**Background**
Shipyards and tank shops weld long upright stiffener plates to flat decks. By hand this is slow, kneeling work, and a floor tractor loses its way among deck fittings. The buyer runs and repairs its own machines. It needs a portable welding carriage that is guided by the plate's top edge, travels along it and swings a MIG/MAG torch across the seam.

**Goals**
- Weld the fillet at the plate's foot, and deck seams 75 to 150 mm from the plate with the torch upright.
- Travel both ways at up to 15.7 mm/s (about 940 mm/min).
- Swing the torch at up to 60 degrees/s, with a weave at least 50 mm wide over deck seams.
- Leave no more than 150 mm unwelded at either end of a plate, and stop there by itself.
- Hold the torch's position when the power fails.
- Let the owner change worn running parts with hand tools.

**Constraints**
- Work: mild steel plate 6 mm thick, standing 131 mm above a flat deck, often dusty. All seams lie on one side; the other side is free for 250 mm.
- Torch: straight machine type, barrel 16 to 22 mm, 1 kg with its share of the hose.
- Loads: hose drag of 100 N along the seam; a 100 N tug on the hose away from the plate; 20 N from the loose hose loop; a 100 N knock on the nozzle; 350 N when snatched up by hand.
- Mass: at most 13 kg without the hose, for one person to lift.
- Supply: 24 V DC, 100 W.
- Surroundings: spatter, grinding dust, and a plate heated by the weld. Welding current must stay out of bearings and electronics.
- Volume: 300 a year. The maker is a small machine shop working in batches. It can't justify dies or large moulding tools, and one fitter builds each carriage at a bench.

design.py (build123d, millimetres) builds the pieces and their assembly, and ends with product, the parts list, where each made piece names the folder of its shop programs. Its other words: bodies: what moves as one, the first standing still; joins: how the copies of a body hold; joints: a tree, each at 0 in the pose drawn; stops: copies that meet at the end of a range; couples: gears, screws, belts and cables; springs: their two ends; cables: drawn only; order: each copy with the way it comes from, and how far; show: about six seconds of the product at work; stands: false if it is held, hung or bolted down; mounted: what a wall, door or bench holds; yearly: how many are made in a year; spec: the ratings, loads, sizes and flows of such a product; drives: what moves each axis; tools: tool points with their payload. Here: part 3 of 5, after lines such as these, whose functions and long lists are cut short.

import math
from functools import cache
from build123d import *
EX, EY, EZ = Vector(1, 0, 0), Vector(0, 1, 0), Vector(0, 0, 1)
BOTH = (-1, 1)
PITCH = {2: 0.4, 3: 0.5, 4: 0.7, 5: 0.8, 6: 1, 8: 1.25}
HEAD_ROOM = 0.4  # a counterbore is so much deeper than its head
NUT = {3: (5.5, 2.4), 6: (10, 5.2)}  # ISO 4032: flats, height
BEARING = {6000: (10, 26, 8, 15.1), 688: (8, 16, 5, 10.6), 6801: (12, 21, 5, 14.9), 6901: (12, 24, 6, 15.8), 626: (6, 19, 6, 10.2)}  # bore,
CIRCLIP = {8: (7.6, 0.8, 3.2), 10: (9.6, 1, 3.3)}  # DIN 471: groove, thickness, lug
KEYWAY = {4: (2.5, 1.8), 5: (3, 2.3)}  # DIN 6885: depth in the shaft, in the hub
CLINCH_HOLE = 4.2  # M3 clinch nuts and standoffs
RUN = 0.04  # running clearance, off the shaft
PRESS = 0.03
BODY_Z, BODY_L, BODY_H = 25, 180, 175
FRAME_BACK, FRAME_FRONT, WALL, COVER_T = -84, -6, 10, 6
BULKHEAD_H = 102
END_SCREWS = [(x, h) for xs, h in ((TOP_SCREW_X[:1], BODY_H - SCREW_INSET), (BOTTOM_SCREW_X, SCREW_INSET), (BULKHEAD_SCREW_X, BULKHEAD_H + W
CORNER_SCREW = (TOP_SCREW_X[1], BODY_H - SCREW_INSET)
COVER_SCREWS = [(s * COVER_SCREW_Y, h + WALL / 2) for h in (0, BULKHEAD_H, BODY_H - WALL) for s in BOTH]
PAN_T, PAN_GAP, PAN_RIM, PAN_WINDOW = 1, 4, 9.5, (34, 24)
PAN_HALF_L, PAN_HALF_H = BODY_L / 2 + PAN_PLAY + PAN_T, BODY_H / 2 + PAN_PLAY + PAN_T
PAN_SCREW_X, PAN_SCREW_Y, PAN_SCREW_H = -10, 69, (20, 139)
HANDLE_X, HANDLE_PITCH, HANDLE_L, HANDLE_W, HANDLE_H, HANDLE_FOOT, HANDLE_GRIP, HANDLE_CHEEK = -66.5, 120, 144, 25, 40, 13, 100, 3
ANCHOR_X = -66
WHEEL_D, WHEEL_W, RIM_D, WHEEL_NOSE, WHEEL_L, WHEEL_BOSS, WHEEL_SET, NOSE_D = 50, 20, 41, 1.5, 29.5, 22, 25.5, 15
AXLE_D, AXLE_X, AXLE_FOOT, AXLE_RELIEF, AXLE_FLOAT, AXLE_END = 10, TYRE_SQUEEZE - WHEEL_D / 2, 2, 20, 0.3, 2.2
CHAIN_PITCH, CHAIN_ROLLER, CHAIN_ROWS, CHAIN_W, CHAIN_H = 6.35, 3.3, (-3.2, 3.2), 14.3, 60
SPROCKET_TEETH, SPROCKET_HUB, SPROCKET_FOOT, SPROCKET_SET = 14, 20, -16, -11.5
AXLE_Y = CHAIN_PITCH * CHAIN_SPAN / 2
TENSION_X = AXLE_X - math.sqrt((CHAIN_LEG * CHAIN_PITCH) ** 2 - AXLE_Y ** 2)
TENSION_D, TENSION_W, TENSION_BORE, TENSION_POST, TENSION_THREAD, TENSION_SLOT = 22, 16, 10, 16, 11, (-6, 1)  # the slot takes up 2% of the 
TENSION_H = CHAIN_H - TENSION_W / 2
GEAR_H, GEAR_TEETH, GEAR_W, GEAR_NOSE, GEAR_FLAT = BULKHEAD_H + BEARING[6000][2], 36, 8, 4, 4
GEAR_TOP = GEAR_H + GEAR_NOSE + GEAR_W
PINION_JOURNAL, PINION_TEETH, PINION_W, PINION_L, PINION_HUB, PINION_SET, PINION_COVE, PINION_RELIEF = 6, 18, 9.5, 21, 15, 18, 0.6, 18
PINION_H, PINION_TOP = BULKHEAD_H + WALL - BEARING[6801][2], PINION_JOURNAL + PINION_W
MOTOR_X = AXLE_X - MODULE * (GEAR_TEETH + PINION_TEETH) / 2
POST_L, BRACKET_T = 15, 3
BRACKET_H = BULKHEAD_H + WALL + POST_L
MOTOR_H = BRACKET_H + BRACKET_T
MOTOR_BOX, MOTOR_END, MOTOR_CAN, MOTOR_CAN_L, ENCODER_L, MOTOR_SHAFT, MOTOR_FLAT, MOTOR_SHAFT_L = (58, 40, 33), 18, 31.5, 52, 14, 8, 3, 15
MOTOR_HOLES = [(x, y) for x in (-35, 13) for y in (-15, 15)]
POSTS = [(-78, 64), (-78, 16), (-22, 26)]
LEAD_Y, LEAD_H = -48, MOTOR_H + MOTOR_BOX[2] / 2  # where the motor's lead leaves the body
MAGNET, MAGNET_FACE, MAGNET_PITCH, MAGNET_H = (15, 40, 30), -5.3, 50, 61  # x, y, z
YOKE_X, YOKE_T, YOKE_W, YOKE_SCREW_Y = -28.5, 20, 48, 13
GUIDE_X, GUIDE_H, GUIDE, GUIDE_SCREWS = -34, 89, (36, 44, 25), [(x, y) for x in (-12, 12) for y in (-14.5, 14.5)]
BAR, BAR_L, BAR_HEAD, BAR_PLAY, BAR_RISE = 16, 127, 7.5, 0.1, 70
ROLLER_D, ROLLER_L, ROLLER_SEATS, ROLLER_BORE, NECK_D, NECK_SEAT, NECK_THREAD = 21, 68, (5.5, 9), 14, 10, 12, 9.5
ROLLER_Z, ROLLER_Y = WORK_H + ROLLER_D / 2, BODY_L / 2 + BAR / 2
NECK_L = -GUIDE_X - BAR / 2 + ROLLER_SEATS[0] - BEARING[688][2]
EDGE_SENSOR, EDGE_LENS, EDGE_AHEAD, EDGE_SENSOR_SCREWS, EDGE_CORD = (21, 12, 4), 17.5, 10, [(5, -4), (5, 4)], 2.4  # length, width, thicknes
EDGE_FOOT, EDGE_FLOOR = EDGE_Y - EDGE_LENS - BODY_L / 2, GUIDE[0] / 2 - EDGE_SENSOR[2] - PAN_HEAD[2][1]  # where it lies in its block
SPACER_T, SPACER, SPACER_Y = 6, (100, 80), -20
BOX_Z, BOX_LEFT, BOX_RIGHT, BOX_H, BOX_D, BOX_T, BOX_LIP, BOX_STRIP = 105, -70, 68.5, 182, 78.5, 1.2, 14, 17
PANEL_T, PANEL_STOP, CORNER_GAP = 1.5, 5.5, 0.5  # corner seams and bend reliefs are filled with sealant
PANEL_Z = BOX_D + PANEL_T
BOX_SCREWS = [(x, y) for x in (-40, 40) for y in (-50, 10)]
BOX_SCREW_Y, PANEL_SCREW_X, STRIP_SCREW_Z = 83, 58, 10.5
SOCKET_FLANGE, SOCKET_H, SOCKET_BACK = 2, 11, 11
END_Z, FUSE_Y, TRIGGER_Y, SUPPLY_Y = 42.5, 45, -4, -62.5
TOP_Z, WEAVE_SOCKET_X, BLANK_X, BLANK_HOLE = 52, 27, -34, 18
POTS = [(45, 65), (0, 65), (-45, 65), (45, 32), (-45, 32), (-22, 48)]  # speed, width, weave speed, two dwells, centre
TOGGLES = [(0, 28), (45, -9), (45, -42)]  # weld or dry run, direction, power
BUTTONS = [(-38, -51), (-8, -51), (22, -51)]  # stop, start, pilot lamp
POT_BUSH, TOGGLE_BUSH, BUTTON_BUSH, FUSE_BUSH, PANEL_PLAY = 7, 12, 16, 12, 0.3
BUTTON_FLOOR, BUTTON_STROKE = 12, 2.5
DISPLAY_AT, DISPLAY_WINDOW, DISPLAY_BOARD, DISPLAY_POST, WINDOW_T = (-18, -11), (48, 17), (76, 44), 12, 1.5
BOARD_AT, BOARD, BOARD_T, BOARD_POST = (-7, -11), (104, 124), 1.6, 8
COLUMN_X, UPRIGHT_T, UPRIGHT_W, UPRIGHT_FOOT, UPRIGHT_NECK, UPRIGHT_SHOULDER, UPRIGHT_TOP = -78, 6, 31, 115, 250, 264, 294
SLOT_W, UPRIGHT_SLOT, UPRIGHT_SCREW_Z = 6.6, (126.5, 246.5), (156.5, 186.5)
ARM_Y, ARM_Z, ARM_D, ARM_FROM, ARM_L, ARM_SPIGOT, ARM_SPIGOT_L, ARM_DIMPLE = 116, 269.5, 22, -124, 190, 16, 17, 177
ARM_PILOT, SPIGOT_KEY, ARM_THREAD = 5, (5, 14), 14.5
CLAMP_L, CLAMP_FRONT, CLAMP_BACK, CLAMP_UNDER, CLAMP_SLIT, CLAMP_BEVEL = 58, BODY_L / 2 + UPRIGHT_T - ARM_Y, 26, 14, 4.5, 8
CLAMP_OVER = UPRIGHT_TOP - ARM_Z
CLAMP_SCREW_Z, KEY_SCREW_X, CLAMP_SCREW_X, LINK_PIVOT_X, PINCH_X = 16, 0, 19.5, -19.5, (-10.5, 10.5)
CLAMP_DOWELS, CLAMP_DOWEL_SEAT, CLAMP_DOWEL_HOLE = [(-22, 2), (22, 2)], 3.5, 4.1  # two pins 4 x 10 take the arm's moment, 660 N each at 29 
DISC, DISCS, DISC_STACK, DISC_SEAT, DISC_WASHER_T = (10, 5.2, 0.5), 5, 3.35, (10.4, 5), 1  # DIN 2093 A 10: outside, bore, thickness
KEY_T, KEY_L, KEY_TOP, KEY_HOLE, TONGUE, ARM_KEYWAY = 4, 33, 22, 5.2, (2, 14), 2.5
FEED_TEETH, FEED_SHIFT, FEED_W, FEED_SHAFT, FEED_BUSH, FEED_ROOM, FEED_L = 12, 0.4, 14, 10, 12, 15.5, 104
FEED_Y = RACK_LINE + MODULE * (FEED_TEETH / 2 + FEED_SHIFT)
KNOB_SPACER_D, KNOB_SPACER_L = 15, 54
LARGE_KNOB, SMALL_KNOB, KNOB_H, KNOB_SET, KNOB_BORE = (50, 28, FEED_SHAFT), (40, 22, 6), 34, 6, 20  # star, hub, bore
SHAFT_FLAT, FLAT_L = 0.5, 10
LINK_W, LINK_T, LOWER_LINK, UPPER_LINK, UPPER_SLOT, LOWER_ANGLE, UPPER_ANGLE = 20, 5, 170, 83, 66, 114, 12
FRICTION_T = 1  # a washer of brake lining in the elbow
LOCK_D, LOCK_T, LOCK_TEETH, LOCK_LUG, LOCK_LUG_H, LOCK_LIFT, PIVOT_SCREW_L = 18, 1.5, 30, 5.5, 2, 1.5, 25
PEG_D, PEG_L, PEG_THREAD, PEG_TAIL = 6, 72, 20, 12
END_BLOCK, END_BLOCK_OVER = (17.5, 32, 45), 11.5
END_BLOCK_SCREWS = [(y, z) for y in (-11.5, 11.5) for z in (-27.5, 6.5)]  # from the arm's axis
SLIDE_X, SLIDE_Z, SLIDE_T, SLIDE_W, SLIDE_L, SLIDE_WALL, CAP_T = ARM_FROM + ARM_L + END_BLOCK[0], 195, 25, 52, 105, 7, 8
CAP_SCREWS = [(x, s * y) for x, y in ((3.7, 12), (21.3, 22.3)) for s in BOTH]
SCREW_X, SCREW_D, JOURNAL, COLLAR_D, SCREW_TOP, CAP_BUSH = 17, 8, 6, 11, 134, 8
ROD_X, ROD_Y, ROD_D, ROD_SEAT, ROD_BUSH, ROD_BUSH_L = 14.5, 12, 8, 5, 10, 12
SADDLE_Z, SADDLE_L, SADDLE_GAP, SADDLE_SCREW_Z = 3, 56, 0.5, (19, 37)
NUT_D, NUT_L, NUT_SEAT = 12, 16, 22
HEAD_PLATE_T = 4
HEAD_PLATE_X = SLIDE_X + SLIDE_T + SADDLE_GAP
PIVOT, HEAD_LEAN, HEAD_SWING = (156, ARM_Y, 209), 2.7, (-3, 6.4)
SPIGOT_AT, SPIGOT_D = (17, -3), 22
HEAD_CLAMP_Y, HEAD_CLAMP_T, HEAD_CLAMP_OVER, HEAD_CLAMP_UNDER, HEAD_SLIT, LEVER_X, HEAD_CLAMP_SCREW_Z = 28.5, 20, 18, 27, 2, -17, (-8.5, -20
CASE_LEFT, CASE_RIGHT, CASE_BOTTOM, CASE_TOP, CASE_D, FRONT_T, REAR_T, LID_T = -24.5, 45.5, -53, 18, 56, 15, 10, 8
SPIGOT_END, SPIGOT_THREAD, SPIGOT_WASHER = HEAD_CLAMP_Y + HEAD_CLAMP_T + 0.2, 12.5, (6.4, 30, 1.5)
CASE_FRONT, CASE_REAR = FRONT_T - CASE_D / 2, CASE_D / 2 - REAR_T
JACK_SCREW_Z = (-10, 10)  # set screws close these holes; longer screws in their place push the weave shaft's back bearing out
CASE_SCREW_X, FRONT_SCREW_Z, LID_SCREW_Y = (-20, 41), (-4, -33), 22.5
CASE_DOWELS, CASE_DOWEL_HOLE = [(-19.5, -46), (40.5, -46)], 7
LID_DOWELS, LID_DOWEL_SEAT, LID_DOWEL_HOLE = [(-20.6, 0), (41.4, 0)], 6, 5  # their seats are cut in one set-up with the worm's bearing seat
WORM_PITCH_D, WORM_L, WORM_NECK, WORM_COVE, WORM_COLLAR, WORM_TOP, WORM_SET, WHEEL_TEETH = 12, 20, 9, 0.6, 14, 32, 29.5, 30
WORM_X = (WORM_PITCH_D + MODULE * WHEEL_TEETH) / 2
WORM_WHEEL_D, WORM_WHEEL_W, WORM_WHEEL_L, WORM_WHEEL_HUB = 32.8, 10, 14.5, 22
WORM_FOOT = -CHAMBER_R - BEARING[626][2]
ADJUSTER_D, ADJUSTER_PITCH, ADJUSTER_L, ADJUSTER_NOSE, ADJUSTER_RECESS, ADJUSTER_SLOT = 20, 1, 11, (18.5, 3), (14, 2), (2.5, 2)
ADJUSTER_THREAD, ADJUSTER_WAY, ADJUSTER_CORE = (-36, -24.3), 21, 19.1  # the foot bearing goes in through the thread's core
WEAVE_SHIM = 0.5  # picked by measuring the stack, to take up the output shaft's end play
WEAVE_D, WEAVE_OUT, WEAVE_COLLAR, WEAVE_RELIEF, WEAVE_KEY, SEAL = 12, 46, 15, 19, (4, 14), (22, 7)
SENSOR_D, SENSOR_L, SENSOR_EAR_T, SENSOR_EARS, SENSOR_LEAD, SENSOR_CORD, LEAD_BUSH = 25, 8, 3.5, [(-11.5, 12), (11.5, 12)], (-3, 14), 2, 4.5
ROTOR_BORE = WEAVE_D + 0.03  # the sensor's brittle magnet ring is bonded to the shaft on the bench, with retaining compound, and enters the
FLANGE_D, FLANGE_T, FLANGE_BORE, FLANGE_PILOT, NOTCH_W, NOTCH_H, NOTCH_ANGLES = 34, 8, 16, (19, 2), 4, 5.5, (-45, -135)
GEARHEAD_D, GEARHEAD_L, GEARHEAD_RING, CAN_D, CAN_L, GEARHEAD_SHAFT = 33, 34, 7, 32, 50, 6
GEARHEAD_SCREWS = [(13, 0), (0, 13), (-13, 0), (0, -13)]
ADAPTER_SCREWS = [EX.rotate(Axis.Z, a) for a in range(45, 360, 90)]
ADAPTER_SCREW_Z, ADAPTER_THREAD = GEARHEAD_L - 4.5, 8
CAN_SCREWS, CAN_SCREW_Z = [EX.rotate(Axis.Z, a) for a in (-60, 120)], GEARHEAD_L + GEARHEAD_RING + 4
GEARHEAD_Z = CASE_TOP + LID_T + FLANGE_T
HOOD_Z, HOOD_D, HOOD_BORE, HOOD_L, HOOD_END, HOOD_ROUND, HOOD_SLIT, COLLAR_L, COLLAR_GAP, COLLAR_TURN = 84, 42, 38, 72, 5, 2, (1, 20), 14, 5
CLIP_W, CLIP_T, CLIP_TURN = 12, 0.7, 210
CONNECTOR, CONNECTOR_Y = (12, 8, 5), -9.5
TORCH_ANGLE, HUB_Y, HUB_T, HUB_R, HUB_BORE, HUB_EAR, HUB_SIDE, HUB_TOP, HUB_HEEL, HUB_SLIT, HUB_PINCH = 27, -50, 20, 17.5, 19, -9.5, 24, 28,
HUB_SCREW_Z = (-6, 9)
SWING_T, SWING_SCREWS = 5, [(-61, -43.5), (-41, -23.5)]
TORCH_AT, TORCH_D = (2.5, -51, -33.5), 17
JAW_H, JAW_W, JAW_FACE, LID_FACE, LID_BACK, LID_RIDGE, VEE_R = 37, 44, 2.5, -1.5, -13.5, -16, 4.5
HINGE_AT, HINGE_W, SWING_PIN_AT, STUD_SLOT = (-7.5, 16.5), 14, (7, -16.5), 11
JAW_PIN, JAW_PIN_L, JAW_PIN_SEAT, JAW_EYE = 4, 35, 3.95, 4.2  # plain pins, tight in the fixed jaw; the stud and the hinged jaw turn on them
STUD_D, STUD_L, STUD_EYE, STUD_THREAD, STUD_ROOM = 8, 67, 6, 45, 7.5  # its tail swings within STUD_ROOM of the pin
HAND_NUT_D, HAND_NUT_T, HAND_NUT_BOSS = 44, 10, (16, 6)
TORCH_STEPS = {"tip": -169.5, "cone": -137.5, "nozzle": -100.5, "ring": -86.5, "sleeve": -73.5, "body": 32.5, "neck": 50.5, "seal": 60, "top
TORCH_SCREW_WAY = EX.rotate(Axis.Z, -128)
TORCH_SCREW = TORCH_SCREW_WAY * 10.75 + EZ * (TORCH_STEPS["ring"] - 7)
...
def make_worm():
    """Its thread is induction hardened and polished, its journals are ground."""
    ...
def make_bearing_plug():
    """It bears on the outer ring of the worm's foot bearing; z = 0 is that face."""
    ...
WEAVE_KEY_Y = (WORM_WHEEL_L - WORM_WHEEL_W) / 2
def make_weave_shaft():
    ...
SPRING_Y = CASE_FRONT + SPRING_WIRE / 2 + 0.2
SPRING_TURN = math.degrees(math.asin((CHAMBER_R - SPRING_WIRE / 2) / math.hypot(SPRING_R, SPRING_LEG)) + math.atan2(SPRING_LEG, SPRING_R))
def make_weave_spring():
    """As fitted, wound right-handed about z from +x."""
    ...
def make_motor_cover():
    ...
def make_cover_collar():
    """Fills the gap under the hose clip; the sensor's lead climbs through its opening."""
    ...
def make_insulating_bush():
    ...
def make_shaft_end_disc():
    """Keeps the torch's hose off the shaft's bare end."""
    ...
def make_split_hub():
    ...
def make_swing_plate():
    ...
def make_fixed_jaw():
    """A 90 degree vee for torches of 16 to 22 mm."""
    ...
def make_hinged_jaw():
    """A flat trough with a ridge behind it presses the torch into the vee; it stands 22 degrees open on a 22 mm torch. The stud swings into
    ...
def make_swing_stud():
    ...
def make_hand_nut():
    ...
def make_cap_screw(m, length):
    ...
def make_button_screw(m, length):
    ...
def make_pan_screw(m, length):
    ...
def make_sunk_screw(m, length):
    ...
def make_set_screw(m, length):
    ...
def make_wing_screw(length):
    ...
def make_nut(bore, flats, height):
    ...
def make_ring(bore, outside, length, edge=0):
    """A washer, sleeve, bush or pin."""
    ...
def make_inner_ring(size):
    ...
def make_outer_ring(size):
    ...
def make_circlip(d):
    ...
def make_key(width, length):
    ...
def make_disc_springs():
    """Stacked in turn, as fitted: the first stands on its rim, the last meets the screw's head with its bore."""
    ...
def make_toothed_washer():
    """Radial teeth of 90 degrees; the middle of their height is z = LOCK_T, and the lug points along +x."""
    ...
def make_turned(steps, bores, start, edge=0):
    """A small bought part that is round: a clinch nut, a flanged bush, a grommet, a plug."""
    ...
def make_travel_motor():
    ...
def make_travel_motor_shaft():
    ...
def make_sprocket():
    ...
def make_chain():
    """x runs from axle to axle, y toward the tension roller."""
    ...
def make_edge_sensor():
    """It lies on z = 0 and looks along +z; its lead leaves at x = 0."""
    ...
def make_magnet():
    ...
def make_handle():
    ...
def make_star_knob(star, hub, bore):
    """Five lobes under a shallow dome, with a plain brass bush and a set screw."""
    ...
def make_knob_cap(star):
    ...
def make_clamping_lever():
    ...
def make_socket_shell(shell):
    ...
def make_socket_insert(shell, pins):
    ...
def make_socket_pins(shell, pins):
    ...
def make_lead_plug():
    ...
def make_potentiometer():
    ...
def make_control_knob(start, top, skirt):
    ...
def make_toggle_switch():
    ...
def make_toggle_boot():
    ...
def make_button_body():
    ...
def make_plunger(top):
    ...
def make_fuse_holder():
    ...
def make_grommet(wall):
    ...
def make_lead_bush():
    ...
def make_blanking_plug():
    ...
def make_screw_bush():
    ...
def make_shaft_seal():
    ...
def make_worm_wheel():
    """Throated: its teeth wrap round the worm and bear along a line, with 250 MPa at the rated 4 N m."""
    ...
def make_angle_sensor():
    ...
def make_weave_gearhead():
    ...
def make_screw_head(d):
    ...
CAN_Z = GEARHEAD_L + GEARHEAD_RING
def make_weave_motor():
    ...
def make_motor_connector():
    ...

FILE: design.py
def make_weave_motor_shaft():
    with BuildPart() as shaft:
        revolve(half_section([(GEARHEAD_SHAFT, 11.5)], start=-14, edge=0.3), Axis.Z)
        slab((GEARHEAD_SHAFT / 2 - SHAFT_FLAT, GEARHEAD_SHAFT), (-3, 3), (-14, -2.5), Mode.SUBTRACT)
    return shaft.part


def make_hose_clip():
    outside = HOOD_D / 2 + CLIP_T
    with BuildPart() as clip:
        revolve(half_section([(2 * outside, CLIP_W)], [(HOOD_D, CLIP_W)], edge=0), Axis.Z)
        with Locations((0, 0, CLIP_W / 2)):
            with PolarLocations(outside, 19, start_angle=32, angular_range=171):
                Box(3, 1.7, 7, rotation=(8, 0, 0), mode=Mode.SUBTRACT)
        slab((HOOD_D / 2 + 0.3, outside + 4), (-8, 8), (-0.5, CLIP_W + 0.5))
        with Locations(at((outside + 4.5, 0, CLIP_W / 2), EY)):
            Cylinder(4.6, 19)
            Cylinder(2.5, 27)
        with BuildSketch(Plane((outside + 4.5, 11, CLIP_W / 2), z_dir=EY)):
            RegularPolygon(4, 6, major_radius=False)
        extrude(amount=5)
        slab((outside + 4, outside + 5), (14.5, 16), (0, CLIP_W), Mode.SUBTRACT)
    return clip.part


def make_torch_body():
    z = TORCH_STEPS
    with BuildPart() as body:
        revolve(half_section([(6, z["cone"] - 5), (12, z["nozzle"]), (21.5, z["ring"]), (12, z["body"]), (14.5, z["neck"]), (12, z["seal"]), (10, z["seal"] + 3), (12, z["seal"] + 4), (10, z["top"])],
                             [(1.4, z["cone"]), (5, z["top"] - 15), (8, z["top"])], z["tip"] + 1, 0.3), Axis.Z)
        holes([TORCH_SCREW], TORCH_SCREW_WAY, 5, 2)
    return body.part


def make_torch_sleeve():
    z = TORCH_STEPS
    return make_turned(((21, z["sleeve"]), (TORCH_D, z["body"])), ((12, z["body"]),), z["ring"], 0.3)


def make_torch_nozzle():
    z = TORCH_STEPS
    with BuildPart() as nozzle:
        revolve(section_of([(7.3, z["tip"]), (8.75, z["tip"]), (10.75, z["cone"]), (10.75, z["nozzle"]), (6, z["nozzle"]), (6, z["nozzle"] - 16), (9.3, z["nozzle"] - 16), (9.3, z["cone"])]), Axis.Z)
    return nozzle.part


# ---- Where the pieces lie

def on(frame, points, way=EZ, across=None):
    return [frame * at(p, way, across) for p in points]


def turned_to(degrees):
    return Rot(0, 0, degrees)


BODY = Pos(0, 0, BODY_Z)
COVER = BODY * at((FRAME_BACK, 0, 0), -EX, -EY)
COVER_FACE = FRAME_BACK - COVER_T
END_SCREW_AT = [p for s in BOTH for p in on(BODY, [(x, s * (BODY_L / 2 - 4 - HEAD_ROOM), h) for x, h in END_SCREWS], EY * s)]
CORNER_SCREW_AT = [BODY * at((CORNER_SCREW[0], s * BODY_L / 2, CORNER_SCREW[1]), EY * s) for s in BOTH]
COVER_SCREW_AT = on(COVER, [(y, h, COVER_T) for y, h in COVER_SCREWS])
PAN_SCREW_AT = [p for s in BOTH for p in on(BODY, [(PAN_SCREW_X, s * PAN_HALF_L, h) for h in PAN_SCREW_H], EY * s)
                + on(BODY, [(PAN_SCREW_X, k * PAN_SCREW_Y, BODY_H / 2 + s * PAN_HALF_H) for k in BOTH], EZ * s)]
HANDLE = BODY * Pos(HANDLE_X, 0, BODY_H)
HANDLE_SCREW_AT = on(HANDLE, [(0, s * HANDLE_PITCH / 2, HANDLE_FOOT - 6 - HEAD_ROOM) for s in BOTH])
ANCHOR = BODY * at((ANCHOR_X, -BODY_L / 2, MAGNET_H), -EY)
WASHER_T = 1.6

AXLES = [BODY * Pos(AXLE_X, s * AXLE_Y, 0) for s in BOTH]
WHEEL_AT = [a * p for a in AXLES for p in (Pos(0, 0, WALL), Pos(0, 0, BULKHEAD_H - AXLE_FLOAT) * Rot(180, 0, 0))]
AXLE_BEARING_AT = [a * Pos(0, 0, h) for a in AXLES for h in (AXLE_FOOT, BULKHEAD_H)]
AXLE_CLIP_AT = [a * Pos(0, 0, AXLE_FOOT - CIRCLIP[AXLE_D][1]) for a in AXLES] + [AXLES[1] * Pos(0, 0, GEAR_TOP)]
SPROCKET_AT = [a * Pos(0, 0, CHAIN_H) for a in AXLES]
TENSIONER = BODY * Pos(TENSION_X, 0, 0)
MOTOR = BODY * at((MOTOR_X, AXLE_Y, MOTOR_H), -EZ, EY)
PINION = BODY * Pos(MOTOR_X, AXLE_Y, 0) * turned_to(180 + 180 / PINION_TEETH)
MOTOR_SCREW_AT = on(MOTOR, [(x, y, BRACKET_T) for x, y in MOTOR_HOLES])
POST_AT = on(BODY, [(x, y, BULKHEAD_H + WALL) for x, y in POSTS])
YOKE = BODY * Pos(YOKE_X, 0, MAGNET_H)
YOKE_SCREW_AT = [p for h, s in ((5 + HEAD_ROOM, -1), (BULKHEAD_H + WALL - 5 - HEAD_ROOM, 1)) for p in on(BODY, [(YOKE_X, k * YOKE_SCREW_Y, h) for k in BOTH], EZ * s)]

GUIDES = [BODY * at((GUIDE_X, s * BODY_L / 2, GUIDE_H), EY * s, EX) for s in BOTH]
GUIDE_SCREW_AT = [p for g in GUIDES for p in on(g, [(x, y, GUIDE[2] - 4 - HEAD_ROOM) for x, y in GUIDE_SCREWS])]
EDGE_SENSOR_AT = [g * at((EDGE_FLOOR, 0, EDGE_FOOT), EX, EZ) for g in GUIDES]
EDGE_SENSOR_SCREW_AT = [p for sensor in EDGE_SENSOR_AT for p in on(sensor, [(x, y, EDGE_SENSOR[2]) for x, y in EDGE_SENSOR_SCREWS])]
BARS = [at((GUIDE_X + BAR / 2, s * ROLLER_Y, ROLLER_Z), EX, EZ) for s in BOTH]
ROLLER_FROM = -GUIDE_X - BAR / 2
ROLLER_CLIP_Z = ROLLER_FROM + ROLLER_L - ROLLER_SEATS[1] + BEARING[688][2]
ROLLER_BEARING_AT = [b * Pos(0, 0, z) for b in BARS for z in (NECK_L, ROLLER_CLIP_Z - BEARING[688][2])]

BOX = at((COVER_FACE - SPACER_T, 0, BOX_Z), -EX, -EY)
BOX_SCREW_AT = on(BOX, [(x, y, BOX_T) for x, y in BOX_SCREWS])
CLINCH_AT = on(BOX, [(x, y, BOX_D - BOX_T) for x, y in PANEL_SCREWS], -EZ) + on(BOX, [(BOX_RIGHT - BOX_T, s * BOX_SCREW_Y, STRIP_SCREW_Z) for s in BOTH], -EX)
PANEL_SCREW_AT = on(BOX, [(x, y, PANEL_Z) for x, y in PANEL_SCREWS]) + on(BOX, [(BOX_RIGHT + PANEL_T, s * BOX_SCREW_Y, STRIP_SCREW_Z) for s in BOTH], EX)
BOARD_POST_AT = on(BOX, [(x, y, 0) for x, y in BOARD_POSTS])
DISPLAY_POST_AT = on(BOX, [(x, y, PANEL_Z) for x, y in DISPLAY_POSTS], -EZ)
BOARD_SCREW_AT = [p * Pos(0, 0, BOARD_POST + BOARD_T) for p in BOARD_POST_AT]
DISPLAY_SCREW_AT = [p * Pos(0, 0, DISPLAY_POST + BOARD_T) for p in DISPLAY_POST_AT]
POT_AT, TOGGLE_AT, BUTTON_AT = [[BOX * Pos(x, y, PANEL_Z) for x, y in spots] for spots in (POTS, TOGGLES, BUTTONS)]
FUSE = BOX * at((BOX_RIGHT + PANEL_T, FUSE_Y, END_Z), EX)


def behind(place, t):
    """On the far side of a sheet, facing away from it."""
    return place * Pos(0, 0, -t) * Rot(180, 0, 0)


ARM_CLAMP = Pos(COLUMN_X, ARM_Y, ARM_Z)
UPRIGHT = ARM_CLAMP * at((0, CLAMP_FRONT, 0), -EY, EX)
UPRIGHT_WASHER_AT = on(Pos(), [(COLUMN_X, BODY_L / 2 + UPRIGHT_T, z) for z in UPRIGHT_SCREW_Z], EY)
KEY_SCREW, CLAMP_SCREW = on(UPRIGHT, [(x, CLAMP_SCREW_Z, UPRIGHT_T) for x in (KEY_SCREW_X, CLAMP_SCREW_X)])
DISC_SEAT_AT = on(ARM_CLAMP, [(x, CLAMP_BACK - DISC_SEAT[1], CLAMP_SCREW_Z) for x in PINCH_X], EY)
PINCH_SCREW_AT = [p * Pos(0, 0, DISC_WASHER_T + DISC_STACK) for p in DISC_SEAT_AT]
ARM = at((ARM_FROM, ARM_Y, ARM_Z), EX, EZ)
FEED = ARM_CLAMP * Pos(0, FEED_Y, 0) * turned_to(60)
FEED_KNOB = FEED * Pos(0, 0, FEED_KNOB_Z)
LINK_PIVOT = UPRIGHT * Pos(LINK_PIVOT_X, CLAMP_SCREW_Z, UPRIGHT_T)
LOWER = LINK_PIVOT * Pos(0, 0, 2 * LOCK_T) * turned_to(LOWER_ANGLE)
UPPER = LOWER * Pos(LOWER_LINK, 0, LINK_T + FRICTION_T) * turned_to(UPPER_ANGLE - LOWER_ANGLE)
LINK_WASHER_AT = [LOWER * Pos(0, 0, LINK_T), UPPER * Pos(0, 0, LINK_T), behind(UPPER, LINK_T + FRICTION_T)]
PEG = UPPER * Pos(UPPER_LINK, 0, 0)

END_BLOCK_AT = Pos(ARM_FROM + ARM_L, ARM_Y, ARM_Z)
SLIDE = Pos(SLIDE_X, ARM_Y, SLIDE_Z)
END_BLOCK_SCREW_AT = on(END_BLOCK_AT, [(END_BLOCK[0] + SLIDE_WALL, y, z) for y, z in END_BLOCK_SCREWS], EX)
CAPS = [SLIDE * Rot(180, 0, 0), SLIDE * Pos(0, 0, SLIDE_L)]
CAP_SCREW_AT = [p for cap in CAPS for p in on(cap, [(x, y, CAP_T - 3 - HEAD_ROOM) for x, y in CAP_SCREWS])]
SLIDE_SCREW = SLIDE * Pos(SCREW_X, 0, 0) * turned_to(-40)
SLIDE_KNOB = SLIDE_SCREW * Pos(0, 0, SLIDE_KNOB_Z)
SADDLE = SLIDE * Pos(0, 0, SADDLE_Z)
ROD_BUSH_AT = on(SADDLE, [(ROD_X, s * ROD_Y, z) for z in (0, SADDLE_L - ROD_BUSH_L) for s in BOTH])
HEAD_PLATE = at((HEAD_PLATE_X, *PIVOT[1:]), EX, EY)
HEAD_PLATE_SCREW_AT = on(HEAD_PLATE, [(y, z, HEAD_PLATE_T) for y, z in HEAD_PLATE_SCREWS])
HEAD_CLAMP_SCREW_AT = on(HEAD_PLATE, [(y, z, 0) for y, z in HEAD_CLAMP_SCREWS], -EZ)
HEAD_CLAMP = Pos(PIVOT) * at((0, HEAD_CLAMP_Y + HEAD_CLAMP_T, 0), -EY, EX)
LEVER = Pos(PIVOT) * Pos(LEVER_X, HEAD_CLAMP_Y + HEAD_CLAMP_T / 2, HEAD_CLAMP_OVER) * turned_to(82)

CASE = Pos(PIVOT) * Rot(0, HEAD_LEAN, 0) * Pos(-SPIGOT_AT[0], 0, -SPIGOT_AT[1])
RETAINER = CASE * at((SPIGOT_AT[0], SPIGOT_END, SPIGOT_AT[1]), EY)
JACK_SCREW_AT = on(CASE, [(0, CASE_D / 2, z) for z in JACK_SCREW_Z], EY)
FRONT_SCREW_AT = on(CASE, [(x, 4 + HEAD_ROOM - CASE_D / 2, z) for x, z in FRONT_SCREWS], -EY)
LID_SCREW_AT = on(CASE, [(x, s * LID_SCREW_Y, CASE_TOP + LID_T - 4 - HEAD_ROOM) for x in CASE_SCREW_X for s in BOTH])
SHAFT = CASE * at((0, 0, 0), EY, EX)
SPRING = SHAFT * Pos(0, 0, SPRING_Y) * turned_to(SPRING_TURN)
SHAFT_BEARING_AT = [SHAFT * Pos(0, 0, y) for y in (CASE_FRONT - BEARING[6901][2], CASE_REAR)]
SENSOR = CASE * at((0, CASE_REAR, 0), -EY, EX)
SENSOR_SCREW_AT = on(SENSOR, [(x, y, SENSOR_EAR_T) for x, y in SENSOR_EARS])
TOWER = CASE * Pos(WORM_X, 0, 0)
WORM = TOWER * turned_to(NOTCH_ANGLES[0])
GEARHEAD = TOWER * Pos(0, 0, GEARHEAD_Z)
GEARHEAD_SCREW_AT = on(TOWER, [(x, y, CASE_TOP) for x, y in GEARHEAD_SCREWS], -EZ)
ADAPTER_SCREW_AT = [GEARHEAD * at(way * (GEARHEAD_D / 2 - 0.2) + EZ * ADAPTER_SCREW_Z, way) for way in ADAPTER_SCREWS]
CAN_SCREW_AT = [GEARHEAD * at(way * (CAN_D / 2 - 0.2) + EZ * CAN_SCREW_Z, way) for way in CAN_SCREWS]
HOOD = TOWER * Pos(0, 0, HOOD_Z)
SOCKETS = [BOX * WEAVE_SOCKET, HOOD * Pos(0, 0, HOOD_L), BOX * TRIGGER_SOCKET, BOX * SUPPLY_SOCKET]
PLUGS = [at(s.position, Plane(s).z_dir, EY) for s in SOCKETS[:2]]  # the oscillator runs only with this lead plugged in
SOCKET_SCREW_AT = [s * Pos(p + EZ * SOCKET_FLANGE) for s, shell in zip(SOCKETS, (16, 16, 16, 19)) for p in socket_screws(shell)]
SOCKET_NUT_AT = [behind(p, SOCKET_FLANGE + t) for k, t in ((0, BOX_T), (6, PANEL_T), (9, PANEL_T)) for p in SOCKET_SCREW_AT[k:k + 3]]

HOLDER = CASE * Rot(0, TORCH_ANGLE - HEAD_LEAN, 0) * Pos(0, HUB_Y, 0)
HUB = HOLDER * at((0, HUB_T, 0), -EY, EX)
SWING = HOLDER * at((HUB_SIDE, 0, 0), EX, EY)
HUB_SCREW_AT = on(SWING, [(HUB_T / 2, z, SWING_T) for z in HUB_SCREW_Z])
JAW_SCREW_AT = on(SWING, [(y, z, SWING_T) for y, z in SWING_SCREWS])
JAWS = HOLDER * Pos(TORCH_AT)

STUD = JAWS * at((*SWING_PIN_AT, 0), -EX, EZ)


def set_screw_at(shaft, floor, z, length):
    return shaft * at((floor + length, 0, z), EX)


if __name__ == "__main__":
    wheel_hub, tyre, guide_block, roller_bar, roller_axle, roller = make_wheel_hub(), make_tyre(), make_guide_block(), make_roller_bar(), make_roller_axle(), make_roller()
    slide_cap, slide_rod, insulating_bush = make_slide_cap(), make_slide_rod(), make_insulating_bush()
    washer, large_washer = make_ring(6.4, 12, WASHER_T), make_ring(6.4, 18, WASHER_T)
    assembly = Compound(children=[
        at((0, 0, 0), EX, EY) * make_work_plate(),  # Work plate-1
        BODY * make_bottom_plate(),  # Bottom plate-1
        BODY * Pos(0, 0, BULKHEAD_H) * make_bulkhead(),  # Bulkhead-1
        BODY * Pos(0, 0, BODY_H - WALL) * make_top_plate(),  # Top plate-1
        BODY * at((0, -BODY_L / 2, 0), -EY, EX) * make_near_end_plate(),  # Near end plate-1
        BODY * at((0, BODY_L / 2, 0), -EY, EX) * make_far_end_plate(),  # Far end plate-1
        *[p * make_cap_screw(4, 12) for p in END_SCREW_AT],  # End screw
        *[p * make_pan_screw(4, 16) for p in CORNER_SCREW_AT],  # Corner screw
        COVER * make_body_cover(),  # Body cover-1
        COVER * Pos(-LEAD_Y, LEAD_H, 0) * make_grommet(COVER_T),  # Cover grommet-1
        *[p * make_button_screw(4, 12) for p in COVER_SCREW_AT],  # Cover screw
        BODY * at((-PAN_GAP, 0, BODY_H / 2), -EX, -EY) * make_belly_pan(),  # Belly pan-1
        *[p * make_button_screw(3, 6) for p in PAN_SCREW_AT],  # Pan screw
        HANDLE * make_handle(),  # Handle-1
        *[p * make_cap_screw(6, 16) for p in HANDLE_SCREW_AT],  # Handle screw
        ANCHOR * washer,  # Anchor washer-1
        ANCHOR * Pos(0, 0, WASHER_T) * make_cap_screw(6, 12),  # Anchor screw-1
        AXLES[0] * make_idle_axle(),  # Idle axle-1
        AXLES[1] * make_drive_axle(),  # Drive axle-1
        *[p * wheel_hub for p in WHEEL_AT],  # Wheel hub
        *[p * tyre for p in WHEEL_AT],  # Tyre
        *[set_screw_at(p, AXLE_D / 2 - SHAFT_FLAT, WHEEL_SET, 6) * make_set_screw(4, 6) for p in WHEEL_AT],  # Wheel set screw
        *[p * make_inner_ring(6000) for p in AXLE_BEARING_AT],  # Axle bearing inner
        *[p * make_outer_ring(6000) for p in AXLE_BEARING_AT],  # Axle bearing outer
        *[p * make_circlip(AXLE_D) for p in AXLE_CLIP_AT],  # Axle circlip
        *[p * make_sprocket() for p in SPROCKET_AT],  # Sprocket
        *[set_screw_at(p, AXLE_D / 2 - SHAFT_FLAT, SPROCKET_SET, 5) * make_set_screw(5, 5) for p in SPROCKET_AT],  # Sprocket set screw
        BODY * at((AXLE_X, 0, CHAIN_H), EZ, EY) * make_chain(),  # Chain-1
        TENSIONER * make_tension_post(),  # Tension post-1
        TENSIONER * Pos(0, 0, TENSION_H) * make_tension_roller(),  # Tension roller-1
        TENSIONER * Pos(0, 0, TENSION_CLIP_H) * make_circlip(TENSION_BORE),  # Tension circlip-1
        behind(TENSIONER, 0) * large_washer,  # Tension washer-1
        behind(TENSIONER, WASHER_T) * make_cap_screw(6, 20),  # Tension screw-1
        AXLES[1] * Pos(0, 0, GEAR_H) * make_axle_gear(),  # Axle gear-1
        PINION * Pos(0, 0, PINION_H) * make_motor_pinion(),  # Motor pinion-1
        set_screw_at(PINION, MOTOR_FLAT, PINION_H + PINION_SET, 4) * make_set_screw(3, 4),  # Pinion set screw-1
        PINION * Pos(0, 0, PINION_H) * make_inner_ring(6801),  # Pinion bearing inner-1
        PINION * Pos(0, 0, PINION_H) * make_outer_ring(6801),  # Pinion bearing outer-1
        MOTOR * make_travel_motor(),  # Travel motor-1
        PINION * at((0, 0, MOTOR_H), -EZ, EX) * make_travel_motor_shaft(),  # Travel motor shaft-1
        BODY * Pos(0, 0, BRACKET_H) * make_motor_bracket(),  # Motor bracket-1
        *[p * make_button_screw(4, 8) for p in MOTOR_SCREW_AT],  # Motor screw
        *[p * make_ring(4.3, 8, POST_L) for p in POST_AT],  # Bracket post
        *[p * Pos(0, 0, POST_L + BRACKET_T) * make_cap_screw(4, 25) for p in POST_AT],  # Bracket screw
        YOKE * make_magnet_yoke(),  # Magnet yoke-1
        *[p * make_cap_screw(5, 12) for p in YOKE_SCREW_AT],  # Yoke screw
        *[BODY * Pos(MAGNET_FACE - MAGNET[0] / 2, 0, MAGNET_H + s * MAGNET_PITCH / 2) * make_magnet() for s in BOTH],  # Magnet
        *[g * guide_block for g in GUIDES],  # Guide block
        *[p * make_cap_screw(4, 30) for p in GUIDE_SCREW_AT],  # Guide screw
        EDGE_SENSOR_AT[0] * make_edge_sensor(),  # Near edge sensor-1
        EDGE_SENSOR_AT[1] * make_edge_sensor(),  # Far edge sensor-1
        *[p * make_pan_screw(2, 8) for p in EDGE_SENSOR_SCREW_AT],  # Edge sensor screw
        *[g * Pos(0, 0, BAR + 16) * turned_to(25) * make_wing_screw(16) for g in GUIDES],  # Bar wing screw
        *[b * roller_bar for b in BARS],  # Roller bar
        *[b * roller_axle for b in BARS],  # Roller axle
        *[behind(b, BAR) * make_sunk_screw(4, 12) for b in BARS],  # Roller axle screw
        *[b * Pos(0, 0, ROLLER_FROM) * roller for b in BARS],  # Roller
        *[p * make_inner_ring(688) for p in ROLLER_BEARING_AT],  # Roller bearing inner
        *[p * make_outer_ring(688) for p in ROLLER_BEARING_AT],  # Roller bearing outer
        *[b * Pos(0, 0, ROLLER_CLIP_Z) * make_circlip(8) for b in BARS],  # Roller circlip
        BOX * Pos(0, SPACER_Y, -SPACER_T) * make_box_spacer(),  # Box spacer-1
        BOX * make_box_shell(),  # Box shell-1
        *[p * make_button_screw(4, 12) for p in BOX_SCREW_AT],  # Box screw
        *[p * make_turned(((CLINCH_HOLE, 0), (6.3, 1.5)), ((3, 1.5),), -0.9) for p in CLINCH_AT],  # Clinch nut
        BOX * Pos(*GROMMET_AT, 0) * make_grommet(BOX_T),  # Grommet-1
        *[p * make_ring(3, CLINCH_HOLE, BOARD_POST) for p in BOARD_POST_AT],  # Board standoff
        BOX * Pos(*BOARD_AT, BOARD_POST) * make_control_board(),  # Control board-1
        *[p * make_button_screw(3, 6) for p in BOARD_SCREW_AT],  # Board screw
        BOX * make_box_cover(),  # Box cover-1
        *[p * make_pan_screw(3, 6) for p in PANEL_SCREW_AT],  # Panel screw
        BOX * Pos(*DISPLAY_AT, BOX_D - WINDOW_T) * make_display_window(),  # Display window-1
        *[p * make_ring(3, CLINCH_HOLE, DISPLAY_POST) for p in DISPLAY_POST_AT],  # Display standoff
        BOX * Pos(*DISPLAY_AT, PANEL_Z - DISPLAY_POST - BOARD_T) * make_display_board(),  # Display board-1
        *[p * make_button_screw(3, 6) for p in DISPLAY_SCREW_AT],  # Display screw
        *[p * make_potentiometer() for p in POT_AT],  # Potentiometer
        *[p * make_nut(POT_BUSH, 10, 2.5) for p in POT_AT],  # Potentiometer nut
        POT_AT[0] * make_control_knob(3, 22.5, 18),  # Speed knob-1
        *[p * make_control_knob(6, 19.5, 21) for p in POT_AT[1:]],  # Weave knob
        *[p * turned_to(a) * make_toggle_switch() for p, a in zip(TOGGLE_AT, (180, 0, 0))],  # Toggle switch
        *[p * turned_to(a) * make_toggle_boot() for p, a in zip(TOGGLE_AT, (180, 0, 0))],  # Toggle boot
        BUTTON_AT[0] * make_button_body(),  # Stop button-1
        BUTTON_AT[0] * make_plunger(22.5),  # Stop plunger-1
        BUTTON_AT[1] * make_button_body(),  # Start button-1
        BUTTON_AT[1] * make_plunger(21.5),  # Start plunger-1
        BUTTON_AT[2] * make_button_body(),  # Pilot lamp-1
        BUTTON_AT[2] * make_turned(((12 + 2 * PRESS, 18),), (), BUTTON_FLOOR, 0.8),  # Pilot lens-1
        *[behind(p, PANEL_T) * make_nut(BUTTON_BUSH, 19, 3) for p in BUTTON_AT],  # Button nut
        FUSE * make_fuse_holder(),  # Fuse holder-1
        behind(FUSE, PANEL_T) * make_nut(FUSE_BUSH, 15, 3),  # Fuse holder nut-1
        BOX * at((BLANK_X, BOX_H / 2, TOP_Z), EY, EZ) * turned_to(20) * make_blanking_plug(),  # Blanking plug-1
        *[p * make_socket_shell(16) for p in SOCKETS[:2]],  # Weave socket
        *[p * make_socket_insert(16, 5) for p in SOCKETS[:2]],  # Weave socket insert
        *[p * make_socket_pins(16, 5) for p in SOCKETS[:2]],  # Weave socket pins
        SOCKETS[2] * make_socket_shell(16),  # Trigger socket-1
        SOCKETS[2] * make_socket_insert(16, 2),  # Trigger socket insert-1
        SOCKETS[2] * make_socket_pins(16, 2),  # Trigger socket pins-1
        SOCKETS[3] * make_socket_shell(19),  # Supply socket-1
        SOCKETS[3] * make_socket_insert(19, 4),  # Supply socket insert-1
        SOCKETS[3] * make_socket_pins(19, 4),  # Supply socket pins-1
        *[p * make_sunk_screw(3, 8) for p in SOCKET_SCREW_AT],  # Socket screw
        *[p * make_nut(3, *NUT[3]) for p in SOCKET_NUT_AT],  # Socket nut
        *[p * make_lead_plug() for p in PLUGS],  # Lead plug
        UPRIGHT * make_upright(),  # Upright-1
        *[p * washer for p in UPRIGHT_WASHER_AT],  # Upright washer
        *[p * Pos(0, 0, WASHER_T) * make_cap_screw(6, 16) for p in UPRIGHT_WASHER_AT],  # Upright screw
        ARM_CLAMP * make_arm_clamp(),  # Arm clamp-1
        *[UPRIGHT * Pos(x, z, CLAMP_DOWEL_SEAT - 10) * make_ring(0, 4, 10, 0.4) for x, z in CLAMP_DOWELS],  # Clamp dowel
        CLAMP_SCREW * make_cap_screw(4, 16),  # Clamp screw-1
        KEY_SCREW * make_cap_screw(4, 30),  # Key screw-1
        ARM_CLAMP * at((0, KEY_T / 2, 0), -EY, EX) * make_arm_key(),  # Arm key-1
        *[p * make_ring(5.3, 10, DISC_WASHER_T) for p in DISC_SEAT_AT],  # Spring seat
        *[p * Pos(0, 0, DISC_WASHER_T) * make_disc_springs() for p in DISC_SEAT_AT],  # Disc springs
        *[p * make_cap_screw(5, 40) for p in PINCH_SCREW_AT],  # Friction screw
        ARM_CLAMP * Pos(0, FEED_Y, CLAMP_OVER - 15) * make_ring(FEED_SHAFT, FEED_BUSH, 15),  # Feed bush-1
        FEED * make_feed_pinion(),  # Feed pinion-1
        FEED * Pos(0, 0, FEED_KNOB_Z - KNOB_SPACER_L) * make_knob_spacer(),  # Knob spacer-1
        FEED_KNOB * make_star_knob(*LARGE_KNOB),  # Feed knob-1
        FEED_KNOB * make_knob_cap(LARGE_KNOB[0]),  # Feed knob cap-1
        set_screw_at(FEED_KNOB, FEED_SHAFT / 2 - SHAFT_FLAT, KNOB_SET, 6) * make_set_screw(4, 6),  # Knob set screw-1
        LOWER * make_lower_link(),  # Lower link-1
        UPPER * make_upper_link(),  # Upper link-1
        *[p * large_washer for p in LINK_WASHER_AT],  # Link washer
        *[p * make_toothed_washer() for p in (LINK_PIVOT, behind(LOWER, 0))],  # Toothed washer
        behind(UPPER, 0) * make_ring(6.4, 18, FRICTION_T),  # Friction washer-1
        LINK_WASHER_AT[0] * Pos(0, 0, WASHER_T) * turned_to(-35) * make_wing_screw(PIVOT_SCREW_L),  # Pivot wing screw-1
        LINK_WASHER_AT[1] * Pos(0, 0, WASHER_T) * turned_to(-30) * make_wing_screw(20),  # Elbow wing screw-1
        LINK_WASHER_AT[2] * Pos(0, 0, WASHER_T) * make_nut(6, *NUT[6]),  # Elbow nut-1
        PEG * Pos(0, 0, -PEG_TAIL + LINK_T) * make_cable_peg(),  # Cable peg-1
        *[p * turned_to(18) * make_nut(6, *NUT[6]) for p in (PEG * Pos(0, 0, LINK_T), behind(PEG, 0))],  # Peg nut
        ARM * make_cross_arm(),  # Cross arm-1
        END_BLOCK_AT * make_end_block(),  # End block-1
        ARM * at((0, KEYWAY[SPIGOT_KEY[0]][0] - ARM_SPIGOT / 2, SPIGOT_KEY_Z), -EY, EZ) * make_key(*SPIGOT_KEY),  # Spigot key-1
        SLIDE * make_slide_housing(),  # Slide housing-1
        *[p * make_sunk_screw(4, 16) for p in END_BLOCK_SCREW_AT],  # End block screw
        END_BLOCK_AT * at((END_BLOCK[0] + SLIDE_WALL, 0, 0), EX) * make_sunk_screw(6, 20),  # Arm screw-1
        *[cap * slide_cap for cap in CAPS],  # Slide cap
        *[p * make_cap_screw(3, 12) for p in CAP_SCREW_AT],  # Slide cap screw
        *[cap * at((SCREW_X, 0, 0), -EZ) * make_screw_bush() for cap in CAPS],  # Screw bush
        *[SLIDE * Pos(ROD_X, s * ROD_Y, -ROD_SEAT) * slide_rod for s in BOTH],  # Slide rod
        SLIDE_SCREW * make_slide_screw(),  # Slide screw-1
        SLIDE_KNOB * make_star_knob(*SMALL_KNOB),  # Slide knob-1
        SLIDE_KNOB * make_knob_cap(SMALL_KNOB[0]),  # Slide knob cap-1
        set_screw_at(SLIDE_KNOB, JOURNAL / 2 - SHAFT_FLAT, KNOB_SET, 6) * make_set_screw(4, 6),  # Knob set screw-2
        SADDLE * make_saddle(),  # Saddle-1
        *[p * make_ring(ROD_D + RUN, ROD_BUSH, ROD_BUSH_L) for p in ROD_BUSH_AT],  # Rod bush
        SADDLE * Pos(SCREW_X, 0, NUT_SEAT - NUT_L) * make_slide_nut(),  # Slide nut-1
        HEAD_PLATE * make_head_plate(),  # Head plate-1
        *[p * make_sunk_screw(4, 10) for p in HEAD_PLATE_SCREW_AT],  # Head plate screw
        HEAD_CLAMP * make_head_clamp(),  # Head clamp-1
        *[p * make_cap_screw(5, 16) for p in HEAD_CLAMP_SCREW_AT],  # Head clamp screw
        LEVER * make_clamping_lever(),  # Clamping lever-1
        CASE * make_gearbox(),  # Gearbox-1
        *[p * make_set_screw(3, 4) for p in JACK_SCREW_AT],  # Jack screw
        RETAINER * make_ring(*SPIGOT_WASHER),  # Head retaining washer-1
        RETAINER * Pos(0, 0, SPIGOT_WASHER[2]) * make_cap_screw(6, 12),  # Head retaining screw-1
        CASE * make_front_cover(),  # Front cover-1
        *[p * make_ring(0, 4, 14, 0.4) for p in on(CASE, [(x, CASE_FRONT - 6, z) for x, z in CASE_DOWELS], EY)],  # Gearbox dowel
        *[p * make_cap_screw(4, 20) for p in FRONT_SCREW_AT],  # Front screw
        CASE * Pos(0, 0, CASE_TOP) * make_gearbox_lid(),  # Gearbox lid-1
        *[CASE * Pos(x, y, CASE_TOP - LID_DOWEL_SEAT) * make_ring(0, 3, 10, 0.3) for x, y in LID_DOWELS],  # Lid dowel
        CASE * Pos(*SENSOR_LEAD, CASE_TOP) * make_lead_bush(),  # Lead bush-1
        *[p * make_cap_screw(4, 12) for p in LID_SCREW_AT],  # Lid screw
        SHAFT * make_weave_shaft(),  # Weave shaft-1
        SHAFT * make_worm_wheel(),  # Worm wheel-1
        SPRING * make_weave_spring(),  # Weave spring-1
        SHAFT * at((WEAVE_D / 2 - KEYWAY[WEAVE_KEY[0]][0], 0, WEAVE_KEY_Y), EX, EZ) * make_key(*WEAVE_KEY),  # Weave key-1
        SHAFT * Pos(0, 0, WORM_WHEEL_L - WORM_WHEEL_W / 2) * make_ring(WEAVE_D + 0.1, 18, WEAVE_SHIM),  # Weave shim-1
        *[p * make_inner_ring(6901) for p in SHAFT_BEARING_AT],  # Weave bearing inner
        *[p * make_outer_ring(6901) for p in SHAFT_BEARING_AT],  # Weave bearing outer
        SHAFT * Pos(0, 0, 0.3 - CASE_D / 2) * make_shaft_seal(),  # Shaft seal-1

        SENSOR * make_angle_sensor(),  # Angle sensor-1
        SENSOR * make_ring(ROTOR_BORE, 15.6, SENSOR_L, 0.3),  # Angle sensor rotor-1
        *[p * make_button_screw(4, 8) for p in SENSOR_SCREW_AT],  # Sensor screw
        WORM * make_worm(),  # Worm-1
        set_screw_at(WORM, GEARHEAD_SHAFT / 2 - SHAFT_FLAT, WORM_SET, 4) * make_set_screw(3, 4),  # Worm set screw-1
        TOWER * Pos(0, 0, WORM_FOOT) * make_inner_ring(626),  # Worm foot bearing inner-1
        TOWER * Pos(0, 0, WORM_FOOT) * make_outer_ring(626),  # Worm foot bearing outer-1
        TOWER * Pos(0, 0, WORM_FOOT) * make_bearing_plug(),  # Bearing plug-1
        TOWER * Pos(0, 0, CASE_TOP) * make_inner_ring(6801),  # Worm head bearing inner-1
        TOWER * Pos(0, 0, CASE_TOP) * make_outer_ring(6801),  # Worm head bearing outer-1
        TOWER * Pos(0, 0, CASE_TOP + LID_T) * make_motor_flange(),  # Motor flange-1
        GEARHEAD * make_weave_gearhead(),  # Weave gearhead-1
        GEARHEAD * make_turned(((GEARHEAD_D, CAN_Z),), (), GEARHEAD_L, 0.3),  # Weave motor adapter-1
        *[p * make_set_screw(4, 6) for p in ADAPTER_SCREW_AT],  # Adapter screw
        GEARHEAD * make_weave_motor(),  # Weave motor-1
        *[p * make_set_screw(4, 6) for p in CAN_SCREW_AT],  # Can screw
        GEARHEAD * Pos(0, CONNECTOR_Y, CAN_Z + CAN_L) * make_motor_connector(),  # Motor connector-1
        WORM * Pos(0, 0, GEARHEAD_Z) * make_weave_motor_shaft(),  # Weave motor shaft-1
        *[p * make_button_screw(3, 20) for p in GEARHEAD_SCREW_AT],  # Gearhead screw
        HOOD * turned_to(COLLAR_TURN) * make_cover_collar(),  # Cover collar-1
        HOOD * make_motor_cover(),  # Motor cover-1
        HOOD * Pos(0, 0, 1) * turned_to(CLIP_TURN) * make_hose_clip(),  # Hose clip-1
        *[HUB * turned_to(-72) * p * insulating_bush for p in (Pos(0, 0, HUB_T), Rot(180, 0, 0))],  # Insulating bush
        behind(SHAFT, WEAVE_OUT) * make_shaft_end_disc(),  # Shaft end disc-1
        HUB * make_split_hub(),  # Split hub-1
        HUB * at((HUB_EAR, HUB_PINCH, HUB_T / 2), -EX) * make_cap_screw(8, 25),  # Hub pinch screw-1
        SWING * make_swing_plate(),  # Swing plate-1
        *[p * make_cap_screw(5, 12) for p in HUB_SCREW_AT],  # Hub screw
        *[p * make_cap_screw(5, 16) for p in JAW_SCREW_AT],  # Jaw screw
        JAWS * make_fixed_jaw(),  # Fixed jaw-1
        JAWS * make_hinged_jaw(),  # Hinged jaw-1
        *[JAWS * Pos(x, y, -JAW_PIN_L / 2) * make_ring(0, JAW_PIN, JAW_PIN_L, 0.4) for x, y in (HINGE_AT, SWING_PIN_AT)],  # Jaw pin
        STUD * make_swing_stud(),  # Swing stud-1
        STUD * Pos(0, 0, SWING_PIN_AT[0] - LID_BACK) * make_hand_nut(),  # Hand nut-1
        JAWS * make_torch_body(),  # Torch body-1
        JAWS * at(TORCH_SCREW, TORCH_SCREW_WAY) * make_screw_head(5),  # Torch screw-1
        JAWS * make_torch_sleeve(),  # Torch sleeve-1
        JAWS * make_torch_nozzle(),  # Torch nozzle-1
        JAWS * Pos(0, 0, TORCH_STEPS["seal"]) * make_ring(10, 13, 3, 0.5),  # Torch seal-1
    ])


# ---- The product

ALUMINIUM, SHEET_ALUMINIUM, MILD, SHAFT_STEEL, FREE_CUTTING, PHENOLIC = "aluminium 6061-T6", "aluminium 5052-H32", "mild steel S235", "steel C45", "free-cutting steel 11SMnPb30", "phenolic laminate"
ALLOY_STEEL = "alloy steel 42CrMo4"  # bought quenched and tempered
SATIN, BLACK, BROWN = "anodised aluminium", "blackened steel", "#a85a28 plastic"


def thread(d, start, end, male=False, pitch=None):
    return {"male": male, "d": d, "pitch": pitch or PITCH[d], "from": list(start), "to": list(end)}


def along_z(d, start, end, male=False, pitch=None):
    return [thread(d, (0, 0, start), (0, 0, end), male, pitch)]


def made(material, finish, **more):
    return {"material": material, "finish": finish, **more}


def standard(name, finish=None):
    return {"bought": name, **({"finish": finish} if finish else {})}


def unit(name, material, finish, grams, threads=None):
    return {"bought": name, "material": material, "finish": finish, "grams": grams, **({"threads": threads} if threads else {})}


def bearing(name, size):
    return {f"{name} {ring}": standard(f"BEARING {size}") for ring in ("inner", "outer")}


def angular_bearing(name, sold, size, grams):
    bore, outside, width, _ = BEARING[size]
    return {f"{name} {ring}": unit(f"angular contact ball bearing {sold}, {bore} x {outside} x {width}, 25 degrees", "bearing steel 100Cr6", "bright steel", g) for ring, g in zip(("inner", "outer"), grams)}


def socket(name, shell, pins, amps, plugged=False):
    sold = f"GX aviation connector, {shell} mm panel socket with three-hole flange, {pins} pins, {amps} A"
    return {name: unit(sold, "zinc alloy", "nickel", 14, plugged and along_z(shell, SOCKET_FLANGE + 1, SOCKET_H, True, 1)),
            f"{name} insert": unit(sold, "PBT-GF30", "black plastic", 3), f"{name} pins": unit(sold, "brass", "nickel", 0.5 * pins)}


def push_button(name, front, sold, colour, front_finish="black plastic"):
    return {name: unit(sold, "PA6", colour, 9, along_z(BUTTON_BUSH, -13, -0.5, True, 1)), front: unit(sold, "PC", front_finish, 1.5)}


def star_knob(name, size, grams):
    sold = f"five-lobe star knob {size[0]} mm, plain bush {size[2]} mm with M4 set screw hole"
    return {name: unit(sold, "PA6-GF30", "black plastic", grams, [thread(4, (size[1] / 2, 0, KNOB_SET), (size[2] / 2, 0, KNOB_SET))]), f"{name} cap": unit(sold, "PA6", "#4aa3dc plastic", 0.6)}


def wing_screw(length):
    return unit(f"wing screw M6 x {length}, American form, zinc steel", "mild steel", "zinc steel", 7 + length / 5, along_z(6, 0, -length, True))


TRAVEL_MOTOR = "worm gear motor 24 V 15 W, 250:1, 12 rpm, 3.5 N m, 58 x 40, D-shaft 8 mm, with Hall encoder and six-pin plug"
WEAVE_MOTOR = "planetary gear motor 32 mm, 24 V 15 W, 10:1, 300 rpm, 0.38 N m"
# Its zero and span are programmed once it is on the shaft; one count of the controller is then 0.2 mm at the nozzle.
ANGLE_SENSOR = "hollow-shaft Hall angle sensor with a separate magnet ring for a 12 mm shaft, 5 V, potted, programmable, 0.5 to 4.5 V over 45 degrees, screened lead"
POT = "rotary potentiometer 16 mm, 10k linear, knurled shaft 6 mm, M7"
TORCH = "straight MIG machine torch neck 350 A, barrel 17 mm"
FUSE_HOLDER = "panel fuse holder 5 x 20, M12, with fuse T 3.15 A"

MADE = {
    "Work plate": made(MILD, "grey steel"),
    **{name: made(ALUMINIUM, SATIN) for name in (
        "Bottom plate", "Bulkhead", "Top plate", "Near end plate", "Far end plate", "Wheel hub", "Guide block", "Roller bar", "Arm clamp", "Knob spacer", "End block",
        "Slide housing", "Slide cap", "Saddle", "Head clamp", "Front cover", "Gearbox lid", "Motor flange", "Split hub", "Swing plate")},
    "Gearbox": made(ALUMINIUM, SATIN, threads=[thread(ADJUSTER_D, *[(WORM_X, 0, z) for z in ADJUSTER_THREAD], pitch=ADJUSTER_PITCH)]),
    **{name: made(SHEET_ALUMINIUM, SATIN) for name in ("Body cover", "Box cover", "Box spacer")},
    "Head plate": made("aluminium 7075-T6", SATIN),
    **{name: made(SHAFT_STEEL, BLACK) for name in ("Idle axle", "Drive axle", "Axle gear", "Motor pinion", "Feed pinion", "Roller axle", "Roller", "Upright", "Lower link", "Upper link", "Arm key")},
    **{name: made(MILD, "zinc steel") for name in ("Motor bracket", "Magnet yoke")},
    **{name: made(PHENOLIC, BROWN) for name in ("Insulating bush", "Shaft end disc", "Fixed jaw", "Hinged jaw")},
    "Belly pan": made("stainless steel 304", "stainless steel"),
    "Tyre": made("silicone", "black rubber"),
    "Box shell": made("steel DC01", "black paint"),
    "Display window": made("acrylic", "#701010 plastic"),
    "Control board": made("FR4", "green plastic"),
    "Display board": made("FR4", "green plastic"),
    "Cross arm": made(SHAFT_STEEL, "chrome"),
    "Cable peg": made(ALLOY_STEEL, "zinc steel", threads=along_z(PEG_D, 0, PEG_THREAD, True)),
    "Slide rod": made("hardened shaft steel", "bright steel"),
    "Slide screw": made(FREE_CUTTING, BLACK, threads=along_z(SCREW_D, *SCREW_THREAD, True)),
    "Slide nut": made("phosphor bronze", "bronze", threads=along_z(SCREW_D, 0, NUT_L)),
    "Worm": made(ALLOY_STEEL, "bright steel"),
    "Bearing plug": made(FREE_CUTTING, BLACK, threads=along_z(ADJUSTER_D, -ADJUSTER_L, -ADJUSTER_NOSE[1], True, ADJUSTER_PITCH)),
    "Tension post": made("stainless steel 303", "stainless steel"),
    "Tension roller": made("acetal (POM)", "black plastic"),
    "Weave shaft": made("stainless steel 303", "stainless steel"),
    "Weave spring": made("spring steel", BLACK),
    "Motor cover": made(ALUMINIUM, "black anodised"),
    "Cover collar": made("acetal (POM)", "black plastic"),
    "Swing stud": made(FREE_CUTTING, "zinc steel", threads=along_z(STUD_D, STUD_L - STUD_EYE - STUD_THREAD, STUD_L - STUD_EYE, True)),
    "Hand nut": made(ALUMINIUM, "black anodise", threads=along_z(STUD_D, 0, HAND_NUT_BOSS[1] + HAND_NUT_T)),
}

BOUGHT = {
    **{name: standard(f"ISO4762 {size}", BLACK) for name, size in (
        ("End screw", "M4x12"), ("Handle screw", "M6x16"), ("Anchor screw", "M6x12"), ("Bracket screw", "M4x25"), ("Yoke screw", "M5x12"), ("Guide screw", "M4x30"),
        ("Upright screw", "M6x16"), ("Friction screw", "M5x40"), ("Head clamp screw", "M5x16"), ("Hub pinch screw", "M8x25"), ("Tension screw", "M6x20"), ("Head retaining screw", "M6x12"))},
    **{name: standard(size, "stainless steel") for name, size in (
        ("Clamp screw", "ISO4762 M4x16"), ("Key screw", "ISO4762 M4x30"), ("Slide cap screw", "ISO4762 M3x12"), ("Front screw", "ISO4762 M4x20"), ("Lid screw", "ISO4762 M4x12"), ("Pan screw", "ISO7380 M3x6"),
        ("Motor screw", "ISO7380 M4x8"), ("Box screw", "ISO7380 M4x12"), ("Board screw", "ISO7380 M3x6"), ("Panel screw", "ISO7045 M3x6"), ("Display screw", "ISO7380 M3x6"),
        ("Sensor screw", "ISO7380 M4x8"), ("Gearhead screw", "ISO7380 M3x20"), ("Hub screw", "ISO4762 M5x12"), ("Jaw screw", "ISO4762 M5x16"),
        ("Socket screw", "ISO10642 M3x8"), ("Roller axle screw", "ISO10642 M4x12"), ("End block screw", "ISO10642 M4x16"), ("Head plate screw", "ISO10642 M4x10"),
        ("Arm screw", "ISO10642 M6x20"), ("Edge sensor screw", "ISO7045 M2x8"))},
    "Cover screw": standard("ISO7380 M4x12", BLACK),
    "Corner screw": unit("cross recessed small pan head screw GB/T 823 M4 x 16, A2", "stainless steel 304", "stainless steel", 2.1, along_z(4, 0, -16, True)),
